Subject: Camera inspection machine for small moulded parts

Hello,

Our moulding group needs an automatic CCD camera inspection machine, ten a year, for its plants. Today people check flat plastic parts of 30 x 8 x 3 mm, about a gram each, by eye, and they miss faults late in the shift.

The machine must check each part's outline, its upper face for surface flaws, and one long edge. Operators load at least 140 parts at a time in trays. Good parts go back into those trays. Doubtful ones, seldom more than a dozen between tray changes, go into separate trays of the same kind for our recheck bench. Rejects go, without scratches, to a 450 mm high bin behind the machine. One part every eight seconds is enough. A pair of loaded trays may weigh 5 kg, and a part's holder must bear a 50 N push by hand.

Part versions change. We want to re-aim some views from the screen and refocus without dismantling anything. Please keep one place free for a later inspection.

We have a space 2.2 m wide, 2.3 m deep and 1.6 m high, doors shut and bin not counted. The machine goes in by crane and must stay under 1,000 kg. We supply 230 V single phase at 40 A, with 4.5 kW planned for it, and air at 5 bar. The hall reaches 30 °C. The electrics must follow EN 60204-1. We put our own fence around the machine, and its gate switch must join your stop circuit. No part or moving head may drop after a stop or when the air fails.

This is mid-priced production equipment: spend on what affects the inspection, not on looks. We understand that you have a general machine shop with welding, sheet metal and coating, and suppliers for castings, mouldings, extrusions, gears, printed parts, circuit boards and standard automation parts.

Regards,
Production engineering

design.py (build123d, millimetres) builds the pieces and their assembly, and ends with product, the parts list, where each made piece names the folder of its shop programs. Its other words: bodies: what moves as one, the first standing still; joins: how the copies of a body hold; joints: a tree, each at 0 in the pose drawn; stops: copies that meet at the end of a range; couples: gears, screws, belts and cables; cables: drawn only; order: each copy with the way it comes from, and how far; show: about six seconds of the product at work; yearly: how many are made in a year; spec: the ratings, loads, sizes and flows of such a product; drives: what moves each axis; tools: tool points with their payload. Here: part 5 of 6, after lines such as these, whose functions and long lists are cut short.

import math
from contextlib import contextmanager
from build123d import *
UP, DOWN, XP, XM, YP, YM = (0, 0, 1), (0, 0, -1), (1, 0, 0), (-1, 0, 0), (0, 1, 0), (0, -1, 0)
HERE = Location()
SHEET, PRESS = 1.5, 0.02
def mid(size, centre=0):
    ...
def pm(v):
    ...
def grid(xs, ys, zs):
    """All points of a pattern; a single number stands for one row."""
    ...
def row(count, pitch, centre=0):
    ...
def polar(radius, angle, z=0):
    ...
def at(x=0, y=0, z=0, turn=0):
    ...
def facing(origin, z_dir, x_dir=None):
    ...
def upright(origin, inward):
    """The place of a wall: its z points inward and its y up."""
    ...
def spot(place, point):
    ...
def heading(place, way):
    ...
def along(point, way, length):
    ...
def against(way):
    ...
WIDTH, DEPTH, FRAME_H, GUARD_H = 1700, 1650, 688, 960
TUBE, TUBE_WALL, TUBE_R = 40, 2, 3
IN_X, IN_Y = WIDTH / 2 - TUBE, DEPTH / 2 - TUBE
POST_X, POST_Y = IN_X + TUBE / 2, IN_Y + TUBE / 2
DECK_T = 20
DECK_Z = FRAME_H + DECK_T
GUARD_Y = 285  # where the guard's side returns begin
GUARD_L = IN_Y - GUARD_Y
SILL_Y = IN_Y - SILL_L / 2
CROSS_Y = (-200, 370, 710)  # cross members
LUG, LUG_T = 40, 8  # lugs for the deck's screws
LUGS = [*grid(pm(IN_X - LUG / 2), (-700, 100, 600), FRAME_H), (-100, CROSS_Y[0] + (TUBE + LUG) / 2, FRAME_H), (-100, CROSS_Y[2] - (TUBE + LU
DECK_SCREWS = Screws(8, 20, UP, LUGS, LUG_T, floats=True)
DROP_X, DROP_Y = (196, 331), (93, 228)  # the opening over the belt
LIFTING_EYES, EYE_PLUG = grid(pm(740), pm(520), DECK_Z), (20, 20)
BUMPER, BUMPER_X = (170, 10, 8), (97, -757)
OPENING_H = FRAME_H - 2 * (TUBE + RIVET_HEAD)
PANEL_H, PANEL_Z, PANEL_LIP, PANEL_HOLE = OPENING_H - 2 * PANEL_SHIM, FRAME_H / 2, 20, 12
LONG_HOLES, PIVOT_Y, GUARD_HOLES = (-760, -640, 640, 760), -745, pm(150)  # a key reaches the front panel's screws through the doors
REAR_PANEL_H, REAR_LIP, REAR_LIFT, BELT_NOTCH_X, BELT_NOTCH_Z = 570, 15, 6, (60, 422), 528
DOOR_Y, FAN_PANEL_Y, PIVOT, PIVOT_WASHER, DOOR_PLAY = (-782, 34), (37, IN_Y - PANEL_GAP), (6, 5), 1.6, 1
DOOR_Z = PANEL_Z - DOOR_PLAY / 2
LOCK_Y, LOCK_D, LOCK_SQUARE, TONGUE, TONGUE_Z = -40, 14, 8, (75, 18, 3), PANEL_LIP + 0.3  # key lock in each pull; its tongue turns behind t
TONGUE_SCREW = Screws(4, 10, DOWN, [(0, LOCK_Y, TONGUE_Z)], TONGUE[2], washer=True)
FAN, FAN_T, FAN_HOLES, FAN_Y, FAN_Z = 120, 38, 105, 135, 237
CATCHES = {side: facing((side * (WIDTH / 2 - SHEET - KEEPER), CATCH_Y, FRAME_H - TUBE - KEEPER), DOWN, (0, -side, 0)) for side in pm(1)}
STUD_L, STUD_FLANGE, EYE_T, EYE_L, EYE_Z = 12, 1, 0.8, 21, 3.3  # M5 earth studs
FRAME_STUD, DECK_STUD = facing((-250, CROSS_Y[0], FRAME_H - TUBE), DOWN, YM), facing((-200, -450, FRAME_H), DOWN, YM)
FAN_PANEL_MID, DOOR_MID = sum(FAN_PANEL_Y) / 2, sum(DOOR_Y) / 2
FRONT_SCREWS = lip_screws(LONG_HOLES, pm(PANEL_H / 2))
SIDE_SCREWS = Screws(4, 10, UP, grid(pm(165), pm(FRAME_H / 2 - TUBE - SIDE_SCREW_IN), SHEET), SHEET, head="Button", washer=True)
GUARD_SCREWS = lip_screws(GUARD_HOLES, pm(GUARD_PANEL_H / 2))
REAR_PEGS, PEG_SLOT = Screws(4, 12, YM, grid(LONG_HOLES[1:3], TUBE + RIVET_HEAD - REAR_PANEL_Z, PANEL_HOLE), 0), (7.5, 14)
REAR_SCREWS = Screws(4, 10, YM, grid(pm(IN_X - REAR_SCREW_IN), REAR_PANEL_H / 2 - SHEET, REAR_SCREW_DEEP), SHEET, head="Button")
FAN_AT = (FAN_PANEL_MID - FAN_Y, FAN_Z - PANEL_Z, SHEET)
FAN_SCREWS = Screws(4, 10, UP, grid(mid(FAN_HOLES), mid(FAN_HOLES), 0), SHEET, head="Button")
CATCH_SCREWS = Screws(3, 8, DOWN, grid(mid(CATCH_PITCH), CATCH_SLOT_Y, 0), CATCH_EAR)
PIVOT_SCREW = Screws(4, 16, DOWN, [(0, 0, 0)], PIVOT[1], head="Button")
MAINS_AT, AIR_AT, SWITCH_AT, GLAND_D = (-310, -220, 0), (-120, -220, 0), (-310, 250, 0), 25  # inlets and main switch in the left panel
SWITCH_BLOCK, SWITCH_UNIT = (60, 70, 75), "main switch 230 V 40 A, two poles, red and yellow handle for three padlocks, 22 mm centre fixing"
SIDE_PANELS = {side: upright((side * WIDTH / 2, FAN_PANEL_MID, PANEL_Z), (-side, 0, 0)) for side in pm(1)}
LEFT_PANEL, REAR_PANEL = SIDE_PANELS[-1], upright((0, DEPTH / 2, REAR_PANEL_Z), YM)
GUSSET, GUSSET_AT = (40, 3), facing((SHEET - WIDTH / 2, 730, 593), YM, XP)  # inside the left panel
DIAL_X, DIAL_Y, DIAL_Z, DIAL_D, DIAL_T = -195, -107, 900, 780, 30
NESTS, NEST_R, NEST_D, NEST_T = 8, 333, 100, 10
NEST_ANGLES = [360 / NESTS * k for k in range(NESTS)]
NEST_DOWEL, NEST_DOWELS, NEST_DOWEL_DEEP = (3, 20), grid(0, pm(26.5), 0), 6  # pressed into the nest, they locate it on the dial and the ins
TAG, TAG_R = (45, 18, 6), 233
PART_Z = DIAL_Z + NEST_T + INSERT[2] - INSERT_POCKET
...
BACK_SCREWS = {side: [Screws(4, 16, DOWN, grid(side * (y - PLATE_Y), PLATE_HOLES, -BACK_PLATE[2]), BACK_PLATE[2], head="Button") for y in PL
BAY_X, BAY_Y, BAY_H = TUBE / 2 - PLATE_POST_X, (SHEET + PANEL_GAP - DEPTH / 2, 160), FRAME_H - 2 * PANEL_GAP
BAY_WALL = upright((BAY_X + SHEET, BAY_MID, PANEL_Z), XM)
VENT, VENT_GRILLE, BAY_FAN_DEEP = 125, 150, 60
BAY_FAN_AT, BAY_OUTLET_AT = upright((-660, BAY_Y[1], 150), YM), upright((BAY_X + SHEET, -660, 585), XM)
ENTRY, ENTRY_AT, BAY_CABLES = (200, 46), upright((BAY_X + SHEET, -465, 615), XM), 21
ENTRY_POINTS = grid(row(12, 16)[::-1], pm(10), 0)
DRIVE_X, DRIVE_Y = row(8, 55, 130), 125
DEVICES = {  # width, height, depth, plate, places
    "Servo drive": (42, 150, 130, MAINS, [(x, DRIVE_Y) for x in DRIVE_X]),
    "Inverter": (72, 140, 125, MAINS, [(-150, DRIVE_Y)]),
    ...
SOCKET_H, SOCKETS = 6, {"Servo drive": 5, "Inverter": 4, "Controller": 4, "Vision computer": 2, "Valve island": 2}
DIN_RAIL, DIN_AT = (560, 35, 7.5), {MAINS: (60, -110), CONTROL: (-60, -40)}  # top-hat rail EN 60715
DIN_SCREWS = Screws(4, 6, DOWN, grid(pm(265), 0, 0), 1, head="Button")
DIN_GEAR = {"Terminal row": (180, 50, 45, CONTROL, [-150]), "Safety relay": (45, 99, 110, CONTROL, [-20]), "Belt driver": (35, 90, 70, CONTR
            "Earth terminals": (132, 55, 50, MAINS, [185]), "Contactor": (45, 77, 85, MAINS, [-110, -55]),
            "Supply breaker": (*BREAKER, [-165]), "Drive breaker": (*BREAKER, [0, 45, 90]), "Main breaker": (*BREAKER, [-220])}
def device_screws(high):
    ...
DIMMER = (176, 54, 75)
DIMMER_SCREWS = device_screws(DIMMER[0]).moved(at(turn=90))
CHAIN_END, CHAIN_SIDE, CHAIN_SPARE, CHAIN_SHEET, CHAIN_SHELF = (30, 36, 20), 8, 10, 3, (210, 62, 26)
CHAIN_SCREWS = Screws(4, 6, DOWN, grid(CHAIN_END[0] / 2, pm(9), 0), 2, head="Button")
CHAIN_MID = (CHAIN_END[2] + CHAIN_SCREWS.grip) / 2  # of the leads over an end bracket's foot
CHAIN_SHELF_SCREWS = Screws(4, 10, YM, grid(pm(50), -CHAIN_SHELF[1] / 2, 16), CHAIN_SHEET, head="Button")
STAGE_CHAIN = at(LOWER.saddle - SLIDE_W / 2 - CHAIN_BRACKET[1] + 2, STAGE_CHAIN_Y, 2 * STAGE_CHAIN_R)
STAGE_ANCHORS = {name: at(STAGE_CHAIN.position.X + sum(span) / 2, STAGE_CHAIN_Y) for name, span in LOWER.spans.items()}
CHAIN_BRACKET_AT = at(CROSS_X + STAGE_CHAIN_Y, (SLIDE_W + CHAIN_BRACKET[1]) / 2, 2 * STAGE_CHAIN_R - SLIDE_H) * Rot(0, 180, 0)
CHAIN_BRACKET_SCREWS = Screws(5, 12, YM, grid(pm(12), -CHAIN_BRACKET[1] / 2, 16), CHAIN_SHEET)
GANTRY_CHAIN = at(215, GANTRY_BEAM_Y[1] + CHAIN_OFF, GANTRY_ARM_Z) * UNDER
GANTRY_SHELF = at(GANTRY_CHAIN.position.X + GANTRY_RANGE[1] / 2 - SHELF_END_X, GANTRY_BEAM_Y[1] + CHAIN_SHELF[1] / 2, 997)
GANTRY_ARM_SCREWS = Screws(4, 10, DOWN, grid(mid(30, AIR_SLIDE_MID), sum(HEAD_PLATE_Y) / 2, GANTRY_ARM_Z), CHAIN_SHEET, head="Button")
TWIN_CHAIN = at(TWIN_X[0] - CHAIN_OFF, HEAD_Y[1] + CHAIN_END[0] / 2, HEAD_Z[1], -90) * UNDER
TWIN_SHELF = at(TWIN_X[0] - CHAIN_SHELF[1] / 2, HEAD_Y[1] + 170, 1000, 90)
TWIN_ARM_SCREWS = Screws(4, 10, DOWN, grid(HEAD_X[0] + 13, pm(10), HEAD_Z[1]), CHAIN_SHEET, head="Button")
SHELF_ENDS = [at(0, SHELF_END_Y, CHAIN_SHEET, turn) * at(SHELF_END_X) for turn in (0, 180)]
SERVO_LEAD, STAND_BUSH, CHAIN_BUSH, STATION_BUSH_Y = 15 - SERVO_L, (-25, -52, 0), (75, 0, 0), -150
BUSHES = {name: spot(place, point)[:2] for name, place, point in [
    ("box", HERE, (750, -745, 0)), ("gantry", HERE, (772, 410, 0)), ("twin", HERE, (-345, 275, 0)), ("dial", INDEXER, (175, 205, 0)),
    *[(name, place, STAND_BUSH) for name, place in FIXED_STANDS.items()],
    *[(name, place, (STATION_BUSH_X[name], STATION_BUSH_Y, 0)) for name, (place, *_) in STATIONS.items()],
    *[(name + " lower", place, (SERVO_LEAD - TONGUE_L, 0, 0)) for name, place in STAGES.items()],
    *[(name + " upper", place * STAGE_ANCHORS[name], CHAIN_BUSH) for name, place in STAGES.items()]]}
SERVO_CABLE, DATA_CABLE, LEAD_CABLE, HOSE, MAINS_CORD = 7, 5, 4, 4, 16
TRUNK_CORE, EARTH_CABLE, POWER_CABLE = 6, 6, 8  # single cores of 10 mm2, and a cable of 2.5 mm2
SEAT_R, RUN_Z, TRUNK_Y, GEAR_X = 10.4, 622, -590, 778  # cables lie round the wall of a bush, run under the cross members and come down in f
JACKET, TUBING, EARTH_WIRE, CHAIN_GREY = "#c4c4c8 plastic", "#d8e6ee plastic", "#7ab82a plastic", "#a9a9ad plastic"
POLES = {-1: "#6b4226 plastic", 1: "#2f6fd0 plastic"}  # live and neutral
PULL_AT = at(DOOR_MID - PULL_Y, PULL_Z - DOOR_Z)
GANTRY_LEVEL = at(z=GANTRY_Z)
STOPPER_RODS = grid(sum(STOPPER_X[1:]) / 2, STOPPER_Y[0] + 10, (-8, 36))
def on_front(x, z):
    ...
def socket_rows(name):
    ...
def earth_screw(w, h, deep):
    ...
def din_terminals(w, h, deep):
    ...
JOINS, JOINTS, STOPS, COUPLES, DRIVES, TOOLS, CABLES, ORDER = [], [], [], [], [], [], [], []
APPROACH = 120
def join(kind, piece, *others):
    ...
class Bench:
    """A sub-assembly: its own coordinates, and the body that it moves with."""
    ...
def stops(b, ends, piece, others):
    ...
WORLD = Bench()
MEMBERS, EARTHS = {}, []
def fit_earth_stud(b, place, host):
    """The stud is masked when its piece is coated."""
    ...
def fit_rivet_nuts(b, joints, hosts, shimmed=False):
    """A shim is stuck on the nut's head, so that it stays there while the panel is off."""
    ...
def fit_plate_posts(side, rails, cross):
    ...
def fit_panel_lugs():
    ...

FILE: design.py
def weld_frame():
    w, low, high, guard = WORLD, TUBE / 2, FRAME_H - TUBE / 2, GUARD_H - TUBE / 2
    over = Rot(0, 180, 0)
    rear_post, front_post, top_rail = {}, {}, {}
    for side in (-1, 1):
        with w.aside(f"side frame {side:+}", (side, 0, 0)):
            x, turn, out = side * POST_X, side * 90, (side, 0, 0)
            rear_post[side] = w.put("Rear post", facing((x, POST_Y, GUARD_H / 2), against(out), UP))
            rails = [w.put("Side rail", at(x, 0, z, turn) * flip, YM) for z, flip in ((low, HERE), (high, over))]
            front_post[side] = w.put("Front post", facing((x, -POST_Y, FRAME_H / 2), out, UP), YM)
            post = w.put("Guard post", facing((x, GUARD_Y + TUBE / 2, (FRAME_H + GUARD_H - TUBE) / 2), out, UP))
            sill = w.put("Guard sill", at(x, SILL_Y, FRAME_H + DECK_T / 2, turn), out)
            top = w.put("Guard return", at(x, GUARD_Y + GUARD_L / 2, guard, turn) * over)
            top_rail[side], MEMBERS["side", side], MEMBERS["guard", side] = rails[1], rails, (sill, top)
            join("weld", rear_post[side], *rails, sill, top)  # MAG fillet welds
            join("weld", front_post[side], *rails)
            join("weld", post, rails[1], top, sill)
            join("weld", w.on(CATCHES[side]).put("Catch pad", travel=30), rails[1])
        if side == MAINS:
            ends = [(w.put("Long rail", at(0, -POST_Y, z) * flip, XP), front_post) for z, flip in ((low, HERE), (high, over))]
            ends += [(w.put("Long rail", at(0, POST_Y, low, 180), XP), rear_post), (w.put("Guard rail", at(0, POST_Y, guard), XP), rear_post)]
            cross = [w.put("Cross member", at(0, y, high), XP) for y in CROSS_Y]
            MEMBERS.update({"front": [member for member, _ in ends[:2]], "rear": ends[2][0], "rear post": rear_post})
        posts = fit_plate_posts(side, MEMBERS["front"], cross[0])
        if side == MAINS:
            wall = MEMBERS["bay"] = w.put("Bay wall", BAY_WALL, XP, WIDTH)  # stitch welds
            join("weld", wall, *posts, *rails)
            join("weld", w.put("Bay floor", at(z=TUBE / 2), DOWN), rails[0], ends[0][0], wall)
    for rail, posts in [*ends, *[(c, top_rail) for c in cross]]:
        join("weld", rail, *posts.values())
    fit_panel_lugs()
    for x, y, z in LUGS:
        join("weld", w.put("Deck lug", at(x, y, z)), top_rail[1 if x > 0 else -1] if abs(x) > IN_X - LUG else cross[0 if y < 0 else 2])
    join("weld", w.put("Rail pad", BEAM_FEET[1] * at(z=-FOOT_SHIM)), ends[3][0])
    for x in BUMPER_X:
        join("weld", w.put("Bumper strip", at(x, DEPTH / 2 + BUMPER[1] / 2, BUMPER[2] / 2), YP), ends[2][0])
    for member, y in zip(cross[1:], CROSS_Y[1:]):
        for side in (-1, 1):
            join("weld", w.put("Belt strap", at(BELT_X + side * (BEAM_X[1] + STRAP_T / 2), y, FRAME_H - TUBE), (side, 0, 0)), member)
    fit_earth_stud(w, FRAME_STUD, cross[0])


def fit_panel(b, name, stud):
    panel = b.put(name)
    fit_earth_stud(b, at(*stud, SHEET, 90), panel)
    return panel


def fit_front_panel():
    b = WORLD.on(upright((0, -DEPTH / 2, PANEL_Z), YP))
    fit_rivet_nuts(b, FRONT_SCREWS, MEMBERS["front"], shimmed=True)
    with b.aside("front panel", DOWN):
        fit_panel(b, "Front panel", (700, -200))
    b.screw(*FRONT_SCREWS)


def fit_bay_fittings():
    for name, place in (("Bay fan", BAY_FAN_AT), ("Bay outlet", BAY_OUTLET_AT), ("Cable entry", ENTRY_AT)):
        join("snap", WORLD.on(place).put(name, way=DOWN), MEMBERS["bay"])


def fit_deck():
    with WORLD.aside("deck"):
        deck = MEMBERS["deck"] = WORLD.put("Deck", at(z=FRAME_H))
        fit_earth_stud(WORLD, DECK_STUD, deck)
    in_bay = [p for p in LUGS if p[0] < BAY_X and p[1] < BAY_Y[1]]
    WORLD.screw(DECK_SCREWS.only(*[p for p in LUGS if p not in in_bay]))
    WORLD.screw(DECK_SCREWS.only(*in_bay), then=[(0, 0, -60), (-APPROACH, 0, 0)])
    for x, y in BUSHES.values():
        join("snap", WORLD.put("Cable bush", at(x, y, DECK_Z)), deck)


def fit_catch(place):
    b = WORLD.on(place)
    catch = b.put("Door catch", travel=30)
    b.screw(CATCH_SCREWS)
    return catch


def fit_door(side):
    name, inward = "Cabinet door" if side > 0 else "Left door", (-side, 0, 0)
    pivot = (side * (WIDTH / 2 - PANEL_HOLE), PIVOT_Y)
    ends = [WORLD.on(facing((*pivot, PANEL_Z + z), way)) for z, way in zip(mid(OPENING_H), (UP, DOWN))]
    for end, rail in zip(ends, MEMBERS["side", side]):
        fit_rivet_nuts(end, [PIVOT_SCREW], [rail])
    catch = fit_catch(CATCHES[side])
    door = WORLD.joint(name.lower(), "hinge", (*pivot, PANEL_Z), (0, 0, -side), (0, 152), after={name.lower() + " lock": 90})
    skin = door.on(upright((side * WIDTH / 2, DOOR_MID, DOOR_Z), inward) * at(turn=90 - 90 * side))
    lock = skin.on(PULL_AT).joint(name.lower() + " lock", "hinge", (0, LOCK_Y, 0), UP, (0, 90))
    with skin.aside(name.lower(), DOWN):
        leaf = skin.put(name)
        keeper = door.put("Door keeper", CATCHES[side], inward)
        join("weld", keeper, leaf)
        fit_earth_stud(skin, at(DOOR_MID - PIVOT_Y - 70, 0, SHEET, 90 * side), leaf)
        pull = skin.put("Door pull", PULL_AT, DOWN)
        lock.holds(pull, lock.also("Lock plug"))
        join("snap", pull, leaf)
    door.holds(catch, keeper)

    def way_out(b, y, rise=0):  # past the next panel's place; a fitter holds the door open for these
        return [heading(b.place.inverse(), v) for v in ((-50 * side, 0, rise), (0, y, 0), (200 * side, 0, 0))]

    for end, play, rise in zip(ends, (0, DOOR_PLAY), (20, -20)):
        end.put("Pivot washer", at(z=play), heading(end.place.inverse(), against(inward)))
        way = way_out(end, FAN_PANEL_Y[0] + 30 - PIVOT_Y, rise)
        end.put("Pivot sleeve", travel=12, then=way)
        end.screw(PIVOT_SCREW, then=way)
    lock.put("Lock tongue", travel=10, then=way_out(lock, 100))
    lock.screw(TONGUE_SCREW, then=way_out(lock, 100))


def fit_main_switch(b):
    handle = b.joint("main switch", "hinge", (0, 0, 0), UP, (0, 90))
    handle.holds(b.put("Main switch", way=DOWN), handle.also("Main switch handle"))
    b.put("Main switch block", at(z=SHEET), UP, 20)


def fit_panels():
    for side in (-1, 1):
        b = WORLD.on(upright((side * WIDTH / 2, SILL_Y, (DECK_Z + GUARD_H - TUBE) / 2), (-side, 0, 0)))
        fit_rivet_nuts(b, GUARD_SCREWS, MEMBERS["guard", side], shimmed=True)
        b.put("Guard panel", way=DOWN)
        b.screw(*GUARD_SCREWS, then=[(0, 0, 50), (0, 700, 0)])
    for side in (1, -1):
        fit_door(side)
    b = WORLD.on(LEFT_PANEL)
    with b.aside("left panel", DOWN):
        panel = fit_panel(b, "Left panel", (-345, 100))
        join("weld", WORLD.put("Panel gusset", GUSSET_AT, XP), panel)
        fit_main_switch(b.on(at(*SWITCH_AT)))
        for point in (MAINS_AT, AIR_AT):
            b.put("Inlet gland", at(*point), DOWN)
            b.put("Gland nut", at(*point[:2], SHEET), UP, 15)
    b.screw(SIDE_SCREWS)
    b = WORLD.on(SIDE_PANELS[1])
    with b.aside("fan panel", DOWN):
        fit_panel(b, "Fan panel", (160, 100))
        b.put("Cabinet fan", at(*FAN_AT), UP, 50)
        b.on(at(*FAN_AT)).screw(FAN_SCREWS)
    b.screw(SIDE_SCREWS)


def fit_rear_panel():
    b = WORLD.on(REAR_PANEL)
    fit_rivet_nuts(b, [REAR_PEGS], [MEMBERS["rear"]])
    b.screw(REAR_PEGS)
    with b.aside("rear panel", YP, REAR_LIFT, then=[(0, 0, -APPROACH)]):
        fit_panel(b, "Rear panel", (700, -200))
    b.screw(REAR_SCREWS)


def fit_eye_plugs():
    WORLD.step(UP, 30)
    for point in LIFTING_EYES:
        WORLD.also("Eye plug", at(*point))


def fit_dial():
    b = WORLD.on(INDEXER)
    dial = b.joint("dial", "hinge", (0, 0, HUB_Z), UP)
    cam = b.joint("dial cam", "hinge", (CAM_X, 0, CAM_Z), YP)
    for x, y, _ in INDEX_DOWELS:
        join("press", b.put("Indexer dowel", at(x, y, -HUB_DOWEL[1] / 2)), MEMBERS["deck"])
    b.put("Indexer housing")
    b.also("Indexer output bearing", at(z=INDEX_H - 13))
    for side in (-1, 1):
        for name, inside in (("Indexer oil seal", 0), ("Indexer cam bearing", 7)):
            b.also(name, facing((CAM_X, side * (INDEX_W / 2 - inside), CAM_Z), (0, -side, 0)))
    turret = dial.also("Indexer turret")
    cam.follows(dial, NESTS, cam.also("Indexer cam", at(CAM_X, 0, CAM_Z)), turret)  # one turn a step, at the mean ratio
    b.screw(INDEX_SCREWS)
    motor = b.put("Dial motor", way=YP, travel=60)
    dial.drive(motor, cam.also("Dial motor output", at(CAM_X, INDEX_W / 2, CAM_Z)), 120, 180, 90, brake=True)
    b.screw(DIAL_MOTOR_SCREWS)
    hub = dial.on(at(z=HUB_Z))
    disc = hub.put("Dial hub")
    for x, y, z in (TURRET_DOWEL_AT, DIAL_DOWEL_AT):
        join("press", hub.put("Hub dowel", at(x, y, z - HUB_DOWEL[1] / 2)), disc)
    hub.screw(TURRET_SCREWS)
    top = Bench(at(DIAL_X, DIAL_Y, DIAL_Z), dial.body)
    plate = top.put("Dial")
    for point in HUB_SCREWS.points:
        hub.screw(HUB_SCREWS.only(point), then=[(0, -400, 0) if point[1] < 1 else (-400, 0, 0)])
    for a in NEST_ANGLES:
        nest = top.on(at(turn=a) * at(NEST_R))
        disc = nest.put("Nest")
        nest.step(UP, 30)
        for x, y, _ in NEST_DOWELS:
            join("press", nest.also("Nest dowel", at(x, y, -NEST_DOWEL_DEEP)), disc)
        insert = nest.put("Nest insert", at(z=NEST_T))
        nest.screw(NEST_SCREWS)
        join("rests", nest.put("Workpiece", at(z=PART_Z - DIAL_Z)), insert)
        join("glue", nest.put("Nest tag", at(TAG_R - NEST_R, 0, TAG[2] / 2)), plate)
    top.tool(plate, (NEST_R, 0, NEST_T), 0.8)


def fit_servo(b, shaft, place):
    """Gives stator and rotor."""
    stator = b.put("Servo stator", place, heading(place, XM), 60)
    rotor = shaft.also("Servo rotor", place)
    b.on(place).screw(SERVO_SCREWS)
    return stator, rotor

def fit_chain_end(b):
    b.put("Chain end", travel=30)
    b.screw(CHAIN_SCREWS)


def fit_chain_shelf(b, end):
    b.put("Chain shelf", way=YP)
    b.screw(CHAIN_SHELF_SCREWS)
    fit_chain_end(b.on(end))


def fit_slide(b, s, stage):
    """Gives the bench of the saddle."""
    name, span = f"{stage} {s.name.lower()}", s.spans[stage]
    axis = at(z=SCREW_Z)
    mover = b.joint(name, "slide", (s.saddle, 0, SADDLE_Z), XP, span)
    shaft = b.joint(name + " screw", "hinge", (0, 0, SCREW_Z), XP)
    saddle = mover.on(at(s.saddle))
    with b.aside(name + " slide", **({"travel": 3, "then": [(-700, 0, 0)]} if s is UPPER else {})):
        base = b.put(f"{s.name} base")
        for y in pm(WALL_Y):
            wall = b.on(at(y=y))
            wall.step(UP, 20)
            for x, _, z in s.dowels:
                join("press", wall.also("Wall dowel", at(x, 0, z - WALL_DOWEL[1] / 2)), base)
            wall.put(f"{s.name} wall")
            wall.screw(s.wall_screws)
            wall.put(f"{s.name} rail", at(z=WALL_Z))
            for x in SADDLE_GUIDES:
                saddle.also("Guide block", at(x, y, WALL_Z))
            wall.on(at(z=WALL_Z)).screw(s.rail_screws)
        for x in s.sensed(stage):
            wall.put("Saddle sensor", at(x), YP)
            wall.on(at(x)).screw(SENSOR_SCREWS)
        buffers = [b.put("End buffer", s.buffer(end)) for end in span]
        b.screw(*[BUFFER_SCREWS.moved(s.buffer(end)) for end in span])
        with b.aside(name + " screw set"):
            screw = shaft.put(f"{s.name} ball screw", axis)
            shaft.follows(mover, -360 / LEAD, screw, saddle.also(f"{s.name} ball nut"))
            nut_block = saddle.put("Nut block", way=XP)
            saddle.screw(NUT_SCREWS)
            b.put("Fixed support", way=XM)
            shaft.also("Fixed support bearings", axis)
            bore = facing((s.tail, 0, SCREW_Z), XP)
            outer = b.put("Tail bearing outer", bore, XP)
            join("press", shaft.also("Tail bearing inner", bore), screw)
            shaft.put("Tail circlip", bore * at(z=9.05), XP)
            join("press", b.put("Tail block", at(s.tail), XP), outer)
        b.screw(SUPPORT_SCREWS, s.tail_screws)
        coupler = shaft.put("Slide coupling", at(12 - TONGUE_L) * axis, XM)
        b.put("Motor plate")
        b.screw(MOTOR_PLATE_SCREWS)
        stator, rotor = fit_servo(b, shaft, SLIDE_MOTOR)
        join("clamp", coupler, screw, rotor)
        saddle.put("Saddle")
        saddle.screw(NUT_BLOCK_SCREWS, *SADDLE_SCREWS)
        if s is UPPER:
            b.put("Chain bracket", CHAIN_BRACKET_AT, YP)
            b.on(CHAIN_BRACKET_AT).screw(CHAIN_BRACKET_SCREWS)
            fit_chain_end(b.on(CROSSED.inverse() * STAGE_CHAIN))
    b.screw(s.mount_screws)
    stops(mover, span, nut_block, buffers)
    mover.drive(stator, rotor, THRUST, PEAK_THRUST, 500)
    return mover


def fit_tray_stage(name, place, loaded):
    lower = fit_slide(WORLD.on(place), LOWER, name)
    fit_chain_end(WORLD.on(place * STAGE_ANCHORS[name]))
    b = fit_slide(lower.on(CROSSED), UPPER, name).on(at(UPPER.saddle, 0, SLIDE_H))
    with b.aside(name + " carrier"):
        carrier = b.put("Carrier")
        b.put("Carrier fence", FENCE_AT)
        b.put("Carrier divider", DIVIDER_AT)
        b.screw(FENCE_SCREWS, DIVIDER_SCREWS)
        for x, y in TRAY_AT:
            for p in TRAY_PINS:
                join("press", b.put("Tray pin", at(x + p[0], y)), carrier)
    b.screw(CARRIER_SCREWS)
    b.tool(carrier, (TRAY_AT[0][0], 0, CARRIER_T), 5)
    for (x, y), side in zip(TRAY_AT, (-1, 1)):
        tray = b.put("Tray", at(x, y, CARRIER_T))
        join("rests", tray, carrier)
        if loaded:
            inner, last = POCKET_Y[0 if side > 0 else -1], POCKET_X[-2 if side > 0 else 1]
            b.step(UP)
            for u, v in [(u, v) for u in POCKET_X for v in POCKET_Y if v == inner or u == last]:
                join("rests", b.also("Workpiece", at(x + u, y + v, CARRIER_T + TRAY[2] - TRAY_POCKET)), tray)


def fit_knob(b, point, way, name="Lock knob"):
    """The knob presses its pad on the flank of a foot's or a slider's dovetail; gives the pad."""
    pad = b.put("Clamp pad", facing(along(point, way, flank(KNOB_H)), way, UP if point == FOOT_KNOB else XP), way, 30)
    b.put(name, facing(along(point, way, PAD_END), way), way, 30)
    return pad


def fit_column(b, short=False):
    """Foot, column and guide bar; gives the bar."""
    b.put("Stand foot", FOOT_AT * at(turn=180 * short))
    b.put("Short column" if short else "Column")
    b.on(FOOT_AT).screw(FOOT_SCREWS)
    bar = b.put("Short bar" if short else "Guide bar", way=XP)
    b.screw(bar_screws(SHORT_BAR_HOLES if short else (*BAR_HOLES, BAR_TOP_HOLE)))
    return bar


def fit_optics(b, bar, name, waisted, strobes=False):
    """Backlight, ring light and camera slide onto the guide bar from above."""
    half = LIGHT_PLATE[2] / 2
    for z in (BACKLIGHT_SLIDER_Z, LIGHT_SLIDER_Z):
        s = b.on(at(z=z))
        if z == LIGHT_SLIDER_Z:
            b.screw(LIGHT_STOP)
        with s.aside(f"{name} light {z}", travel=BAR_TOP):
            s.put("Light slider", Rot(180, 0, 0))
            if z == LIGHT_SLIDER_Z or not waisted:
                s.put("Light plate", way=XP)
                s.screw(ARM_SCREWS)
            if z == LIGHT_SLIDER_Z:
                s.put("Ring light", at(LIGHT_X, 0, -half), DOWN)
                s.screw(LIGHT_SCREWS.moved(at(LIGHT_X, 0, -half)))
                for side in (HERE, Rot(180, 0, 0)) if strobes else ():
                    s.on(side * at(z=half)).put("Strobe driver")
                    s.on(side * at(z=half)).screw(STROBE_SCREWS)
            elif not waisted:
                s.put("Backlight", at(LIGHT_X, 0, half))
                s.screw(BACKLIGHT_SCREWS.moved(at(LIGHT_X, 0, half)))
        fit_knob(s, (COLUMN_T + KNOB_H, 0, 0), YP)
    lower, upper = map(BAR_STOPS.only, BAR_STOPS.points)
    heads = b.screw(lower)
    c = b.joint(name + " camera height", "slide", (COLUMN_T, 0, CAMERA_SLIDER_Z), UP, CAMERA_RANGE)
    s = c.on(at(z=CAMERA_SLIDER_Z))
    with s.aside(name + " camera", travel=200):
        slider = s.put("Camera slider")
        s.put("Camera arm", way=XP)
        s.screw(ARM_SCREWS)
        s.put("Long camera plate" if waisted else "Camera plate", way=XP)
        s.screw(PLATE_SCREWS)
        for flip in (HERE, Rot(180, 0, 0))[: 1 + waisted]:
            end = s.on(flip * at(z=-CAMERA_SLIDER_Z))
            with end.aside(f"{name} camera head {len(ORDER)}", XP):
                end.put("Camera block", at(z=BLOCK_Z))
                end.put("Camera" if flip is HERE else "Prism cube", CAMERA_AT, XP)
                end.on(CAMERA_AT).screw(CAMERA_SCREWS)
                if flip is HERE:
                    end.put("Waisted lens" if waisted else "Tapered lens", CAMERA_AT, DOWN)
            end.on(at(z=BLOCK_Z)).screw(BLOCK_SCREWS)
        if waisted:
            c.screw(LENS_SCREWS)
    c.holds(fit_knob(s, (COLUMN_T + KNOB_H, 0, 0), YM), bar)
    focus = s.joint(name + " focus", "hinge", PINION_AT, YP)
    pinion = focus.put("Focus pinion", facing(PINION_AT, YP, XP), YP, 40)
    s.screw(PINION_KEEPER)
    COUPLES.append({"follows": focus.body, "drive": c.body, "ratio": -math.degrees(1 / PINION_R), "between": [pinion, bar]})
    stops(c, CAMERA_RANGE, slider, heads + b.screw(upper))


def fit_fixed_stand(name):
    b = WORLD.on(FIXED_STANDS[name])
    b.put("Stand base", BASE_AT)
    b.on(BASE_AT).screw(STAND_SCREWS)
    with b.aside(name + " stand", XM, 110):
        fit_optics(b, fit_column(b), name, name != "rear", name == "right")
    fit_knob(b.on(FOOT_AT), FOOT_KNOB, YM)


def fit_corner_rail():
    b = WORLD.on(CORNER_RAIL)
    b.put("Long base")
    b.screw(CORNER_SCREWS)


def fit_module(b, carriage_bench, carriage_x, m, shaft, end=None):
    """Module, coupling and servo, in the module's coordinates; gives screw, carriage, stator and rotor."""
    axis = at(z=m.axis)
    b.put(f"{m.name} module")
    screw = shaft.also(f"{m.name} screw", axis)
    carriage = carriage_bench.also(f"{m.name} carriage", at(carriage_x))
    if end:
        stops(b, [end], carriage, [b.also("Station stop")])
    coupler = shaft.put("Module coupling", at(12) * axis, XM)
    stator, rotor = fit_servo(b, shaft, axis)
    join("clamp", coupler, screw, rotor)
    return screw, carriage, stator, rotor


def fit_side_camera(b):
    for x, z, name in zip(LIFT_X, LIFT_Z, ("side camera", "side light")):
        foot = b.on(at(x, 0, BASE_H))
        stage = foot.on(at(z=FOOT_H))
        lift = stage.joint(name + " lift", "slide", (0, -3, z), UP, LIFT_RANGE)
        wheel = stage.joint(name + " wheel", "hinge", (0, -3, LIFT_TOP), UP)
        c = lift.on(at(z=z))
        with b.aside(name + " stage", XP):
            foot.put("White foot")
            stage.put("Lift stage")
            screw, carriage = wheel.also("Lift handwheel", at(0, -3)), c.also("Lift carriage")
            foot.screw(FOOT_SCREWS)
        wheel.follows(lift, -180, screw, carriage)
        lift.holds(screw, carriage)
        fit_knob(foot, FOOT_KNOB, YM, "White knob")
        if name == "side camera":
            c.put("Camera shelf", way=YM)
            c.screw(SHELF_SCREWS)
            c.put("Camera", SIDE_CAMERA)
            c.on(SIDE_CAMERA).screw(CAMERA_SCREWS)
            c.put("Side lens", SIDE_CAMERA, XP)
        else:
            with c.aside("side light", YM):
                c.put("Side light plate")
                c.put("Side light", SIDE_LIGHT, XP)
                c.on(SIDE_LIGHT).screw(SIDE_LIGHT_SCREWS)
            c.screw(SIDE_PLATE_SCREWS)


def fit_station(name):
    place, axis, stand_x, carriage_x, span = STATIONS[name]
    fixed = WORLD.on(place)
    b = fixed.joint(name + " traverse", "slide", (-SMALL.axis, 0, axis), YP, span)
    lying = facing((0, -stand_x, axis), XM, YP)
    shaft = b.on(lying).joint(name + " traverse screw", "hinge", (0, 0, SMALL.axis), XP)
    bracket = fixed.on(at(y=carriage_x - stand_x))
    high = axis == HIGH_AXIS
    with b.aside(name + " station", XM):
        screw, carriage, stator, rotor = fit_module(b.on(lying), fixed.on(lying), carriage_x, SMALL, shaft, span[0] if name == "corner" else None)
        shaft.follows(b, 360 / LEAD, screw, carriage)
        b.drive(stator, rotor, THRUST, PEAK_THRUST, 100)
        b.put("Tall hanger" if high else "Hanger", way=XP)
        b.on(at(z=axis)).screw(HANGER_SCREWS)
        b.put("Long base" if name == "side" else "Stand base", at(HANGER_X[1], 0, HANG), XP)
        b.screw(HANGER_BASE_SCREWS)
        bracket.put({"left": "Tall bracket", "corner": "Corner bracket", "side": "Station bracket"}[name], way=XM)
        bracket.on(at(z=axis)).screw(BRACKET_SCREWS)
        s = b.on(at(STATION_GAP, 0, HANG))
        if name == "side":
            fit_side_camera(b.on(at(z=HANG)))
        else:
            with s.aside(name + " column", XP):
                bar = fit_column(s, name == "corner")
            fit_knob(s.on(FOOT_AT * at(turn=180 * (name == "corner"))), FOOT_KNOB, YM)
        if name == "left":
            b.put("Stand shoe", way=XP)
            b.screw(SHOE_SCREWS)
            fixed.put("Station rail", STATION_RAIL_AT, DOWN)
            b.also("Guide block", STATION_RAIL_AT)
            b.screw(SHOE_GUIDE_SCREWS)
            fit_optics(s, bar, name, False)
        elif name == "corner":
            for z in SPARE_SLIDER_Z:
                s.put("Light slider", at(z=z))
                fit_knob(s, (COLUMN_T + KNOB_H, 0, z), YM)
            head = s.on(HEAD_AT)
            head.put("White foot", way=DOWN)
            head.screw(FOOT_SCREWS)
            head.put("Stand base", at(-BASE_L / 2, 0, -BASE_H), XP)
            fit_knob(head, FOOT_KNOB, YM)
    bracket.screw(BRACKET_DECK_SCREWS)
    if name == "left":
        fixed.on(STATION_RAIL_AT).screw(STATION_RAIL_SCREWS)


def fit_picker(b, cup="Suction cup", swivel=False):
    case = b.put("Swivel case" if swivel else "Picker block")
    if swivel:
        b = b.joint("gantry swivel", "hinge", (0, 0, 0), UP, SWIVEL_RANGE)
        b.drive(case, b.also("Swivel shaft"), 0.15, 0.15, 300)
    b.put("Vacuum fitting", at(z=SWIVEL_PROUD * swivel), travel=20)
    tip = b.put(cup, at(z=-PICKER[2]), DOWN, 8)
    b.tool(tip, (0, 0, -PICKER[2] - (CUP_L if cup == "Suction cup" else LONG_CUP_L)), 0.1)


def fit_cradle(b, name, paired=False, swivel=False):
    with b.aside(name + " picker", XP):
        fit_picker(b, swivel=swivel)
        if paired:
            twin = b.on(at(PAIR_PITCH, turn=180))
            for y in pm(PICKER_SIDE[0]):
                b.put("Picker spacer", facing((PICKER[0] / 2, y, PICKER_SIDE[1]), XP), XP)
            fit_picker(twin)
            b.screw(PAIR_SCREWS)
            twin.screw(PAIR_SCREWS)
        b.put("Picker cradle")
        b.screw(PICKER_SCREWS)
    b.screw(CRADLE_SCREWS)


def fit_gantry_posts():
    for x in GANTRY_POST_X:
        WORLD.put("Gantry post", at(x, 0, DECK_Z))
        WORLD.screw(GANTRY_POST_SCREWS.moved(at(x)))


def fit_brace():
    for x in BRACE_POST_X:
        WORLD.put("Brace post", at(x, BRACE_Y, DECK_Z))
    WORLD.screw(BRACE_FOOT_SCREWS)
    WORLD.put("Brace")
    WORLD.screw(BRACE_SCREWS)


def fit_gantry():
    w = WORLD
    w.put("Gantry beam", GANTRY_LEVEL)
    w.screw(*[GANTRY_BEAM_SCREWS.moved(at(x)) for x in GANTRY_POST_X])
    b = w.joint("gantry", "slide", spot(GANTRY, (GANTRY_CARRIAGE, 0, LARGE.axis)), XP, GANTRY_RANGE)
    shaft = w.on(GANTRY).joint("gantry screw", "hinge", (0, 0, LARGE.axis), XP)
    lift = b.joint("gantry lift", "slide", (AIR_SLIDE_MID, AIR_SLIDE_Y[0], GANTRY_Z), UP, GANTRY_LIFT, after={"gantry": GANTRY_RANGE[1]})  # the second stroke's valve is wired through the module's switch over the trays
    with w.aside("gantry module"):
        screw, carriage, stator, rotor = fit_module(w.on(GANTRY), b.on(GANTRY), GANTRY_CARRIAGE, LARGE, shaft)
        with w.aside("gantry head", YM):
            b.put("Head plate")
            slide, table = b.put("Air slide", way=YM), lift.also("Air slide table")
            b.screw(AIR_SLIDE_SCREWS)
        b.screw(HEAD_PLATE_SCREWS)
        lift.put("Tool plate", way=YM)
        lift.screw(TOOL_PLATE_SCREWS)
        fit_cradle(lift.on(GANTRY_PICKER), "gantry", swivel=True)
        with w.aside("gantry side picker", XP):
            fit_picker(lift.on(SIDE_PICKER), "Long suction cup")
            lift.put("Side arm", way=XP)
            lift.on(SIDE_PICKER).screw(*SIDE_PICKER_SCREWS)
        lift.screw(SIDE_ARM_SCREWS)
    w.screw(GANTRY_MODULE_SCREWS)
    fit_chain_shelf(w.on(GANTRY_SHELF), SHELF_ENDS[0])
    with b.aside("gantry chain arm"):
        b.put("Gantry chain arm")
        fit_chain_end(b.on(GANTRY_CHAIN))
    b.screw(GANTRY_ARM_SCREWS)
    shaft.follows(b, 360 / LEAD, screw, carriage)
    b.drive(stator, rotor, THRUST, PEAK_THRUST, 500)
    lift.drive(slide, table, 120, 200, 200, brake=True)  # pull and push at 5 bar


def fit_head(b, k):
    over_trays = {} if k else {"after": {"twin handler": TWIN_RANGE[1]}}  # the second stroke's valve is wired through the rodless cylinder's rear switch
    lift = b.joint(f"head {k + 1} lift", "slide", (RAM_X[0], 0, HEAD_GUIDE_Z), UP, HEAD_RANGES[k], **over_trays)
    b.put("Head body", way=XP)
    b.screw(HEAD_SCREWS)
    b.put("Head rail", HEAD_RAIL_AT, XP)
    lift.also("Guide block", HEAD_RAIL_AT * at(HEAD_GUIDE_Z))
    b.on(HEAD_RAIL_AT).screw(HEAD_RAIL_SCREWS)
    lift.put("Head ram", way=XP)
    lift.screw(RAM_SCREWS)
    top = at(CYLINDER_X, 0, HEAD_Z[1])
    lift.drive(b.put("Head cylinder", top), lift.also("Head cylinder rod", top), 130, 130, 200, brake=True)
    lift.put("Head arm", way=XP)
    lift.screw(REACH_SCREWS)
    b.put(("Pale head cover", "Head cover")[k], COVER_AT, travel=16, then=[(70, 0, 0)])
    b.screw(*COVER_SCREWS)
    fit_cradle(lift.on(HEAD_PICKERS[k]), f"head {k + 1}", k == 1)


def fit_twin_handler():
    w = WORLD
    b = w.joint("twin handler", "slide", (TROLLEY_X[0], RODLESS_Y, TWIN_RAIL_Z[0]), YP, TWIN_RANGE)
    w.put("Foot shim", BEAM_FEET[1])
    with w.aside("twin handler"):
        beam = w.put("Twin beam")
        for foot in map(w.on, BEAM_FEET):
            join("press", foot.put("Beam dowel", facing(TWIN_DOWEL_AT, XM), XM), beam)
            foot.put("Beam foot", way=XM)
            foot.screw(TWIN_SCREWS)
        for place in TWIN_RAILS:
            w.put("Twin rail", place, XP)
            for y in HEAD_Y:
                b.also("Guide block", place * at(y))
            w.on(place).screw(TWIN_RAIL_SCREWS)
        w.put("Front end plate", way=YM)
        w.screw(END_SCREWS[0])
        front = w.put("Shock absorber", facing(FRONT_ABSORBER, YM), YM)
        b.drive(w.put("Rodless cylinder", way=YP), b.also("Rodless slider"), 100, 100, 500)
        w.put("Rear end plate", way=YP)
        w.screw(END_SCREWS[1])
        for y, way in ((TWIN_Y[0] - END_T, YM), (TWIN_Y[1] + END_T, YP)):
            w.put("Cylinder nut", facing((RODLESS[0], y, RODLESS[1]), way), way)
        for z in ABSORBER_Z:
            w.put("Shock absorber", facing((ABSORBER_X, TWIN_Y[1], z), YP), YP)
        b.put("Tie bar", way=XP)
        b.screw(TIE_SCREWS)
        first, second = (b.on(at(y=y)) for y in HEAD_Y)
        with w.aside("first trolley", XP):
            first.put("Trolley plate")
            stops(b, TWIN_RANGE[:1], first.put("Striker", way=XM), [front])
            first.screw(STRIKER_SCREWS)
        second.put("Trolley plate", way=XP)
        for trolley in (first, second):
            trolley.screw(TROLLEY_TIE_SCREWS, *TROLLEY_GUIDE_SCREWS)
        w.put("Beam cover", STRIP_AT)
        w.screw(STRIP_SCREWS)
        for k, trolley in enumerate((first, second)):
            fit_head(trolley, k)
        fit_chain_shelf(w.on(TWIN_SHELF), SHELF_ENDS[1])
        second.put("Twin chain arm", way=XM)
        second.screw(TWIN_ARM_SCREWS)
        fit_chain_end(b.on(TWIN_CHAIN))
    w.screw(*[BEAM_FOOT_SCREWS.moved(foot) for foot in BEAM_FEET])


def fit_chute():
    with WORLD.aside("chute", DOWN, 300, then=[(0, 1300, 0)]):
        chute = WORLD.put("Chute", CHUTE_AT)
        for place, side in zip(CHEEKS, pm(1)):
            join("weld", WORLD.put("Chute cheek", place, (side, 0, 0)), chute)
        join("glue", WORLD.on(CHUTE_AT).put("Chute pad", at(z=SHEET + CHUTE_PAD / 2)), chute)
    WORLD.screw(*[CHEEK_SCREWS.moved(place) for place in CHEEKS])


def fit_conveyor():
    b, sides = WORLD.on(BELT), (HERE, at(turn=180))
    rollers = [b.joint(name, "hinge", (0, y, 0), XM) for name, y in (("belt", -ROLLER_Y), ("belt idler", ROLLER_Y))]
    drums = []
    with b.aside("conveyor", DOWN, 300, then=[(0, 1300, 0)]):
        b.put("Belt bed", BED_AT)
        for side in sides:
            b.on(side).put("Belt beam", way=XP)
            b.on(side).screw(BED_SCREWS)
        for roller, end in zip(rollers, (-1, 1)):
            drum = roller.put("Belt roller", facing((0, end * ROLLER_Y, 0), XP, UP), (0, end, 0))
            drums.append(drum)
            for side in (-1, 1):
                place = facing((0, end * ROLLER_Y, 0), (0, 0, side * end), (side, 0, 0))
                bore = place * facing((BEAM_X[0], 0, 0), XP)
                outer = b.put("Roller bearing outer", bore, (side, 0, 0))
                join("press", roller.also("Roller bearing inner", bore), drum)
                join("press", b.on(place).put("Roller block", way=XP), outer)
                b.on(place).screw(LAP_SCREWS)
        loop = b.put("Belt", way=None, in_place="wound")  # slipped on from the side over the slack rollers
        for side in sides:
            for end in JACK_ENDS:
                b.on(side).put("Jack block", end, DOWN)
                b.on(side * end).screw(JACK_BLOCK_SCREWS)
            b.on(side).screw(*JACK_SCREWS)
        head = at(y=-ROLLER_Y)
        motor, output = b.put("Belt motor", head, XP), rollers[0].also("Belt motor output", head)
        b.on(head).screw(BELT_MOTOR_SCREWS)
    rollers[0].drive(motor, output, 4, 8, 380)
    COUPLES.append({"follows": "belt idler", "drive": "belt", "between": drums[::-1], "belt": loop})
    b.screw(*[STRAP_SCREWS.moved(side) for side in sides])


def fit_stopper():
    b = WORLD.on(BELT)
    fork = b.joint("bin stopper", "slide", (STOPPER_RODS[0][0], STOPPER_FACE, 14), YP, (0, STOPPER_STROKE))
    b.put("Stopper mount", way=XP)
    b.screw(STOPPER_MOUNT_SCREWS)
    fork.drive(b.put("Stopper cylinder", way=XP), fork.also("Stopper plate"), 185, 240, 200)  # pull and push at 5 bar
    b.screw(STOPPER_SCREWS)
    fork.put("Stopper fork", way=YP)
    fork.screw(FORK_SCREWS)

def fit_gear_plate(side, plate):
    b = WORLD.on(PLATES[side])
    fit_rivet_nuts(b, BACK_SCREWS[side], MEMBERS["plate", side])
    with b.aside(plate.lower(), UP, 300):
        b.put(plate)
        r = b.on(at(*DIN_AT[side]))
        din = r.put("Din rail")
        r.screw(DIN_SCREWS)
        for x, name in sorted((x, name) for name, (*_, on, places) in DIN_GEAR.items() if on == side for x in places):
            join("clamp", r.put(name, at(x), XP, DIN_RAIL[0] - x), din)  # its sprung clip grips the rail
        for name, (_, high, _, on, places) in DEVICES.items():
            for p in places * (on == side):
                b.put(name, at(*p))
                b.on(at(*p)).screw(device_screws(high))
    b.screw(*BACK_SCREWS[side])


def fit_control_box():
    w, front = WORLD, WORLD.on(BOX_FRONT)
    door = w.joint("box door", "hinge", HINGE_AT[0], DOWN, (0, 202))
    with w.aside("control box"):
        floor = w.put("Box floor", BOX_FLOOR)
        walls = [w.put("Box wall", facing((x, *BOX_MID[1:]), way, (0, 0, -way[0])), against(way)) for x, way in zip(BOX_X, (XP, XM))]
        shelf = w.put("Box shelf", at(BOX_MID[0], SHELF_Y, SHELF_Z))
        join("weld", w.put("Box rail", facing((BOX_X[0] + SHEET + 2.5, BOX_MID[1], 880), XP, YP), XP, 30), walls[0])
        join("weld", w.put("Box rail", at(BOX_X[0] + 70, BOX_MID[1] - 12, DECK_Z + SHEET + 2.5, 90), travel=30), floor)
        join("weld", w.put("Catch pad", BOX_CATCH, travel=30), floor)
        pad = w.put("Tower pad", at(*TOWER, DECK_Z + BOX_H - SHEET - TOWER_PAD[2]))
        roof, face = w.put("Box roof", BOX_ROOF), w.put("Box front", BOX_FRONT, YM)
        join("weld", pad, walls[0], roof)
        for wall in walls:
            join("weld", wall, floor, roof, face, shelf)  # TIG
        join("weld", face, floor, roof)
        for x, y, _ in BOARD_SCREWS.moved(BOARD_AT).seen_from(BOX_FRONT).points:
            join("press", front.put("Board standoff", at(x, y), DOWN), face)
        w.put("Lamp board", BOARD_AT, YP, 20, then=[(-60, 0, -40), (0, 300, 0)])
        w.on(BOARD_AT).screw(BOARD_SCREWS, then=[(-60, -40, 0), (0, 0, -300)])
        w.put("Light controller", DIMMER_AT * at(turn=90), YP)
        w.on(DIMMER_AT).screw(DIMMER_SCREWS)
        for name, x in zip(("Stop button", "Start button", "Halt button"), BUTTON_X):
            front.put(name, at(*on_front(x, BUTTON_Z)), DOWN)
            front.put("Contact block", at(*on_front(x, BUTTON_Z)[:2], SHEET), UP, 16, then=[(0, -60, 0), (0, 0, 300)])
        join("snap", front.put("Counter", at(*on_front(COUNTER_X, COUNTER_Z)), DOWN), face)
        tower = w.on(at(*TOWER, DECK_Z + BOX_H))
        tower.put("Tower pole")
        for k, name in enumerate(("Green tier", "Yellow tier", "Red tier")):
            tower.also(name, at(z=TOWER_POLE + k * TIER_H))
        tower.put("Tower nut", at(z=-SHEET - TOWER_PAD[2] - 5), DOWN, 15)
    w.screw(BOX_SCREWS, then=[(0, 0, 30), (0, 300, 0)])
    catch = fit_catch(BOX_CATCH)
    with w.aside("box door", YP, 60):
        leaf, keeper = door.put("Box door", BOX_DOOR_AT), door.put("Door keeper", BOX_CATCH, YM)
        join("weld", keeper, leaf)
        for p in HINGE_AT:
            join("weld", w.put("Hinge fixed leaf", at(*p), YP), walls[1])
            join("weld", door.also("Hinge moving leaf", at(*p)), leaf)
    join("snap", door.put("Box latch", BOX_DOOR_AT * LATCH_AT, YP, 40), leaf)
    door.holds(catch, keeper)


SEATS, PLUGS = {}, {}


def cable(d, corners, finish=JACKET):
    """A cable along straight runs. At each corner it is bent to four diameters, or to the radius that the corner gives."""
    points = [Vector(c[1]) for c in corners]
    ways = [(b - a).normalized() for a, b in zip(points, points[1:])]
    cuts = [0, *[(c[2] if len(c) > 2 else 4 * d) * math.tan(math.radians(min(a.get_angle(b), 150)) / 2) for c, a, b in zip(corners[1:], ways, ways[1:])], 0]
    room = [min(1, ((b - a).length - 1) / (u + v + 0.01)) for a, b, u, v in zip(points, points[1:], cuts, cuts[1:])]
    through = [(0, points[0], ways[0])]
    for k in range(1, len(ways)):
        cut = cuts[k] * min(room[k - 1], room[k])
        through += [(k, points[k] - ways[k - 1] * cut, ways[k - 1]), (k, points[k] + ways[k] * cut, ways[k])][: 1 + (cut > 0.5)]
    through.append((-1, points[-1], ways[-1]))
    CABLES.append({"d": d, "finish": finish, "through": [[corners[k][0], [round(v, 1) for v in p], [round(v, 3) for v in way]] for k, p, way in through]})


def next_free(what):
    PLUGS[what] = PLUGS.get(what, -1) + 1
    return PLUGS[what]


def device_at(name, copy=0):
    if name in DEVICES:
        *_, side, places = DEVICES[name]
        return PLATES[side] * at(*places[copy])
    *_, side, places = DIN_GEAR[name]
    return PLATES[side] * at(*DIN_AT[side]) * at(places[copy])


def plug(name, copy=0, pole=0, end=0):
    """The next free socket or terminal of a device on the gear plates; or that of a pole, at the device's supply end (1) or its load end (-1)."""
    if name in DEVICES:
        w, _, deep, *_ = DEVICES[name]
        points = grid(row(max(w // 18, 1), 9), socket_rows(name)[::-1], deep + SOCKET_H)
    else:
        points = sorted(din_terminals(*DIN_GEAR[name][:3]), key=lambda p: abs(p[0]))
    x, y, z = max(points)
    return spot(device_at(name, copy), (pole * x, end * y, z) if pole else points[next_free((name, copy)) % len(points)])


def link(d, a, b, finish=JACKET, out=0):
    """Between two terminals on one gear plate."""
    x = math.copysign(GEAR_X - 30 + 3 * d + out, a[0])
    cable(d, WORLD.corners(a, (x, *a[1:]), (x, *b[1:]), b), finish)


def to_plug(start, *device, trunk=TRUNK_Y):
    """From a point in the cabinet to a device: along the trunk and over its plate, unless it starts on that side. In and out of the 230 V bay it goes by the entry plate."""
    face, y, z = plug(*device)
    front, high = math.copysign(GEAR_X, face), start[2]
    in_bay, lane = start[0] < BAY_X and start[1] < BAY_Y[1], []
    if in_bay if face < 0 else start[0] > PLATE_POST_X + TUBE:
        runs = [(front, start[1], high)]
    else:
        high = max(high, RUN_Z - 30)
        if in_bay or face < 0:
            _, trunk, high = spot(ENTRY_AT, ENTRY_POINTS[next_free("entry")])
        x = start[0] if in_bay else max(start[0], BAY_X + 90)
        lane = [(x, trunk, high), (front, trunk, high)]
        runs = [*[p for p in ((*start[:2], high), (x, start[1], high)) if math.dist(p, lane[0]) > 50], *lane]
    corners = [(front, y, z), (face, y, z)]
    for p in [*runs, (front, y, high)][::-1]:
        corners[:0] = [p] * (p in lane or min(math.dist(p, q) for q in (corners[0], start, *lane)) > 50)
    return WORLD.corners(*corners)


def lead(d, own, bush, device, shared=(), finish=JACKET):
    """From a unit along its own corners, then beside others along the shared ones, down a bush and to a device on the gear plates."""
    turned_by = SEATS.get(bush, 0) + math.degrees(d / 2 + 0.1) / SEAT_R
    SEATS[bush] = turned_by + math.degrees(d / 2 + 0.1) / SEAT_R
    u, v, _ = polar(SEAT_R, turned_by)
    corners = [*own, *[(body, (x + u, y + v, z + (u + v) / 5), *radius) for body, (x, y, z), *radius in shared]]
    x, y, low = BUSHES[bush][0] + u, BUSHES[bush][1] + v, RUN_Z + u + v
    last = corners[-1][1]
    drop = [(x, y, last[2])] * (math.dist(last[:2], (x, y)) > 2 * SEAT_R + 1) + [(x, y, low)]
    if DROP_X[0] < x < DROP_X[1] and y > DROP_Y[0]:
        drop.append((0, y, low))  # round the chute
    cable(d, [*corners, *WORLD.corners(*drop), *to_plug(drop[-1], *device, trunk=TRUNK_Y + v)], finish)


def energy_chain(moving, fixed, travel):
    """A chain between two end brackets, of which the first travels so far toward the bend; gives the corners for its leads."""
    seen = fixed.place.inverse() * moving.place
    (ahead, _, top), flip = spot(seen, (0, 0, CHAIN_MID)), heading(seen, YP)[1]
    straight, radius = max(abs(ahead - t) for t in travel) + 2 * CHAIN_SPARE, (top - CHAIN_MID) / 2
    bend = (ahead - straight) / 2 - radius

    def run(end, y):
        corners = [*moving.corners((end, flip * y, CHAIN_MID), (bend - ahead, flip * y, CHAIN_MID)), *fixed.corners((bend, y, CHAIN_MID), (end, y, CHAIN_MID))]
        return [corners[0], *[(*c, radius) for c in corners[1:3]], corners[3]]

    for y in mid(CHAIN_END[1] - CHAIN_SIDE):  # the links are drawn as their two side bands
        cable(CHAIN_SIDE, run(0, y), CHAIN_GREY)
    return run(CHAIN_END[0], 0)


def servo_drive():
    return "Servo drive", next_free("drives")


def wire_cabinet():
    left = WORLD.on(LEFT_PANEL)
    (u, v, _), under = SWITCH_AT, SWITCH_AT[1] - SWITCH_BLOCK[1] / 2
    cable(MAINS_CORD, left.corners(along(MAINS_AT, DOWN, 22), along(MAINS_AT, UP, 80), (u + 16, under, 55)), "black rubber")
    for x, device, finish in ((u - 20, ("Earth terminals",), EARTH_WIRE), *[(u - 6 + 4 * pole, ("Main breaker", 0, pole, 1), colour) for pole, colour in POLES.items()]):
        down = left.corners((x, under, 60), (x, x - u - 10, 60))
        cable(TRUNK_CORE, [*down, *to_plug(down[-1][1], *device)], finish)
    inlet = left.corners(along(AIR_AT, DOWN, 22))
    across = (GEAR_X, *inlet[0][1][1:])
    cable(10, [*inlet, *WORLD.corners(across), *to_plug(across, "Air unit")], TUBING)
    drives = [("Servo drive", k) for k in range(len(DRIVE_X))]
    converters, breakers = [("Inverter",), *drives], [("Drive breaker", k) for k in range(3)]
    trunk = [("Main breaker", 0), ("Mains filter", 0), ("Contactor", 0), ("Contactor", 1), breakers[0]]
    looped = [*zip(breakers, breakers[1:]), (("Contactor", 0), ("Supply breaker", 0))]  # from one supply end to the next
    for pole, colour in POLES.items():
        for end, pairs in ((-1, zip(trunk, trunk[1:])), (1, looped)):
            for first, second in pairs:
                link(TRUNK_CORE, plug(*first, pole, end), plug(*second, pole, 1), colour, 4 * pole)
    chains = [*[(POWER_CABLE, [breaker, *converters[3 * k:3 * k + 3]]) for k, breaker in enumerate(breakers)],
              (POWER_CABLE, [("Supply breaker",), ("Power supply",), ("Terminal row",)]), (5, [("Terminal row",), ("Vision computer",), ("Controller",), *drives]),
              (4, [("Terminal row",), ("Controller",), ("Safety relay",), ("Contactor", 0)]), (4, [("Safety relay",), ("Contactor", 1)]), (4, [("Safety relay",), ("Air unit",)]),
              (5, [("Terminal row",), ("Safety relay",), ("Belt driver",)]), (4, [("Controller",), ("Belt driver",)]),
              (4, [("Safety relay",), *converters]), (4, [("Controller",), ("Inverter",)]), (7, [("Controller",), ("Valve island",)]), (8, [("Air unit",), ("Valve island",)])]
    for d, chain in chains:
        for first, second in zip(chain, chain[1:]):
            a = plug(*first)
            if device_at(*second).position.X * a[0] > 0:
                link(d, a, plug(*second), TUBING if first == ("Air unit",) else JACKET)
            else:
                out = (math.copysign(GEAR_X - 30 + 3 * d, a[0]), *a[1:])
                cable(d, [*WORLD.corners(a, out), *to_plug(out, *second)])
    for device in (("Mains filter",), ("Power supply",), *converters):
        link(EARTH_CABLE, plug("Earth terminals"), spot(device_at(*device), earth_screw(*DEVICES[device[0]][:3])), EARTH_WIRE, 26)
    bay_fan = WORLD.on(BAY_FAN_AT).corners((-40, VENT / 2, 40), (-40, VENT / 2 + 40, 40))
    up = (8 - GEAR_X, *bay_fan[-1][1][1:])
    cable(LEAD_CABLE, [*bay_fan, *WORLD.corners(up), *to_plug(up, "Terminal row")])
    fan = (WIDTH / 2 - SHEET - FAN_T / 2, FAN_Y, FAN_Z + FAN / 2)
    top = (GEAR_X, FAN_Y, fan[2] + 40)
    cable(4, [*WORLD.corners(fan, along(fan, UP, 40), top), *to_plug(top, "Terminal row")])
    for stud in EARTHS:
        eye, bend, (_, clear) = stud.corners((EYE_L, 0, EYE_Z), (EYE_L + 25, 0, EYE_Z), (EYE_L + 50, 0, 60))
        cable(EARTH_CABLE, [eye, bend, *WORLD.corners(clear), *to_plug(clear, "Earth terminals")], EARTH_WIRE)


def wire_box():
    front, (x, y) = WORLD.on(BOX_FRONT), BUSHES["box"]
    behind, low = y - BOX_Y[0], [("frame", (x, y, DECK_Z + 60))]
    for k, device in enumerate(("Safety relay", "Controller", "Controller")):
        u, v, _ = on_front(BUTTON_X[k], BUTTON_Z)
        lead(4, front.corners((u, v - 18, 32), (u, v - 60, 32)), "box", (device,), low)
    u, v, _ = on_front(COUNTER_X, COUNTER_Z)
    lead(4, front.corners((u, v - COUNTER / 2, behind - 10), (u, v - 120, behind - 10)), "box", ("Controller",), low)
    socket = WORLD.on(BOARD_AT).corners((0, BOARD_SOCKET, -BOARD_SOCKET_H), (0, BOARD_SOCKET, 10 - behind))
    lead(5, [*socket, *WORLD.corners((LED_X, y - 10, DECK_Z + 150))], "box", ("Controller",), low)
    roof = DECK_Z + BOX_H
    lead(5, WORLD.corners((*TOWER, roof - 14), (*TOWER, roof - 55), (x + 50, TOWER[1], roof - 55), (x + 50, y, roof - 110), (x + 50, y, DECK_Z + 150)), "box", ("Controller",), low)
    side = spot(DIMMER_AT, (DIMMER[0] / 2, 0, DIMMER[2] / 2))
    lead(8, WORLD.corners(side, (x + 10, *side[1:]), (x + 10, y - 5, SHELF_Z + 10), (x + 10, y - 5, DECK_Z + 150)), "box", ("Terminal row",), low)


def wire_dial_and_belt():
    b = WORLD.on(INDEXER)
    lead(POWER_CABLE, b.corners((CAM_X + 25, 205, CAM_Z + 62)), "dial", ("Inverter",))
    switch = (CAM_X, -INDEX_W / 2 - 24, CAM_Z + 42)
    lead(LEAD_CABLE, b.corners(switch, along(switch, YM, 20), (175, switch[1] - 20, switch[2])), "dial", ("Controller",))
    b = WORLD.on(BELT)
    motor = b.corners(*[(BEAM_X[1] + BELT_MOTOR_SCREWS.grip + x, -ROLLER_Y, 48) for x in (95, 215)])
    cable(5, [*motor, *to_plug(motor[-1][1], "Belt driver")])
    for k, y in enumerate(STOPPER_PORTS):
        x, top = 420 + 6 * k, STOPPER_Z[1] + 16
        run = b.corners((STOPPER_PORT_X, y, STOPPER_Z[1] - 8), (STOPPER_PORT_X, y, top), (STOPPER_PORT_X - 10 + 20 * k, y - 45, top - 4), (STOPPER_PORT_X - 10 + 20 * k, 100, top - 4), (x, 0, top - 4))
        cable(HOSE, [*run, *to_plug(run[-1][1], "Valve island")], TUBING)
    switches = b.corners((STOPPER_X[2] - 1, STOPPER_Y[0] + 10, 14), (STOPPER_X[2] - 1, STOPPER_Y[0] - 20, 14), (STOPPER_X[2], STOPPER_Y[0] - 45, top - 4), (STOPPER_X[2], 100, top - 4), (x + 12, 0, top - 4))
    cable(LEAD_CABLE, [*switches, *to_plug(switches[-1][1], "Controller")])


def camera_socket(b, place):
    return b.on(place).corners((4.5, -4, CAMERA_L - 8), (4.5, -4, CAMERA_L + 20))


def wire_stand(b, name, backlit, shared=()):
    side, back = -STAND_W / 2 - 4, -12
    head = Bench(b.place, name + " camera height")
    top, sag, clip = CAMERA_Z + CAMERA_L + 20, CAMERA_SLIDER_Z - 105, CAMERA_SLIDER_Z - 50  # the loop lets the camera rise
    own = [*camera_socket(head, CAMERA_AT), *head.corners((LENS_X, side - 3, top), (ARM_X[1] - 8, side, top), (ARM_X[1] - 8, side, sag)), *b.corners((ARM_X[0] + 10, side, sag), (ARM_X[0] + 10, side, clip), (-4, side, clip), (-4, -27, sag), (-4, -27, 130), (back - 10, -45, 60))]
    lead(DATA_CABLE, own, name, ("Vision computer",), shared)
    if not backlit:
        y, z = side - 5, 2 * CAMERA_SLIDER_Z - CAMERA_Z - CAMERA_L / 2
        own = [*head.corners((LENS_X, -CUBE_W / 2, z), (LENS_X, y, z), (ARM_X[1] - 8, y, z)), *b.corners((ARM_X[0] + 5, y, z), (ARM_X[0] + 5, y, clip), (-9, y, clip), (-9, -27, sag), (-9, -27, 130), (back - 15, -45, 60))]
        lead(LEAD_CABLE, own, name, ("Terminal row",), shared)
    outlets = [(LIGHT_X - 25, -24.5, LIGHT_SLIDER_Z - 12), *[(LIGHT_X - 33, -24.5, BACKLIGHT_SLIDER_Z + 12)] * backlit, *[(90, -20, z) for z in mid(60, LIGHT_SLIDER_Z) if name == "right"]]
    for k, (x, start, z) in enumerate(outlets):
        y = side - 4 * k
        lead(LEAD_CABLE, b.corners((x, start, z), (x - 20, y, z), (-2, y, z), (-2, y, 90), (back - 10, y - 14, 50)), name, ("Terminal row",), shared)


def wire_stands():
    for name, place in FIXED_STANDS.items():
        wire_stand(WORLD.on(place), name, name == "rear")
    for name, (place, axis, stand_x, _, _) in STATIONS.items():
        b = Bench(place, name + " traverse")
        x, y = -SMALL.axis, SERVO_LEAD - stand_x
        lead(SERVO_CABLE, b.corners((x, y, axis - SERVO / 2), (x, y, 24), (x + 80, y, 24)), name, servo_drive())
        bow = [*b.corners((25, -85, 20), (150, -85, 20)), *WORLD.on(place).corners((150, STATION_BUSH_Y, 20))]  # slack for the traverse
        x, y = -SMALL.high / 3, SMALL.coupler + 20 - stand_x
        lead(LEAD_CABLE, b.corners((x, y, axis - SMALL.width / 2), (x, y, 20)), name, ("Controller",), bow)
        if name == "left":
            wire_stand(b.on(at(STATION_GAP, 0, HANG)), name, True, bow)
    camera, light = (Bench(b.place * at(x, 0, HANG + FOOT_Z + z), name) for x, z, name in zip(LIFT_X, LIFT_Z, ("side camera lift", "side light lift")))
    lead(DATA_CABLE, [*camera_socket(camera, SIDE_CAMERA), *camera.corners((-24, -135, 10)), *b.corners((18, -135, 130), (18, -135, 40))], "side", ("Vision computer",), bow[1:])
    x, y, z = spot(SIDE_LIGHT, (45, 0, -11))
    lead(LEAD_CABLE, [*light.corners((x, y, z), (x, y, z + 55), (x, y + 14, z + 75), (x, y + 14, z + 100), (-48, y + 35, z + 100), (-48, y + 35, -60)), *b.corners((LIFT_X[1] - 48, -60, 40))], "side", ("Terminal row",), bow[1:], finish="#8c1010 plastic")
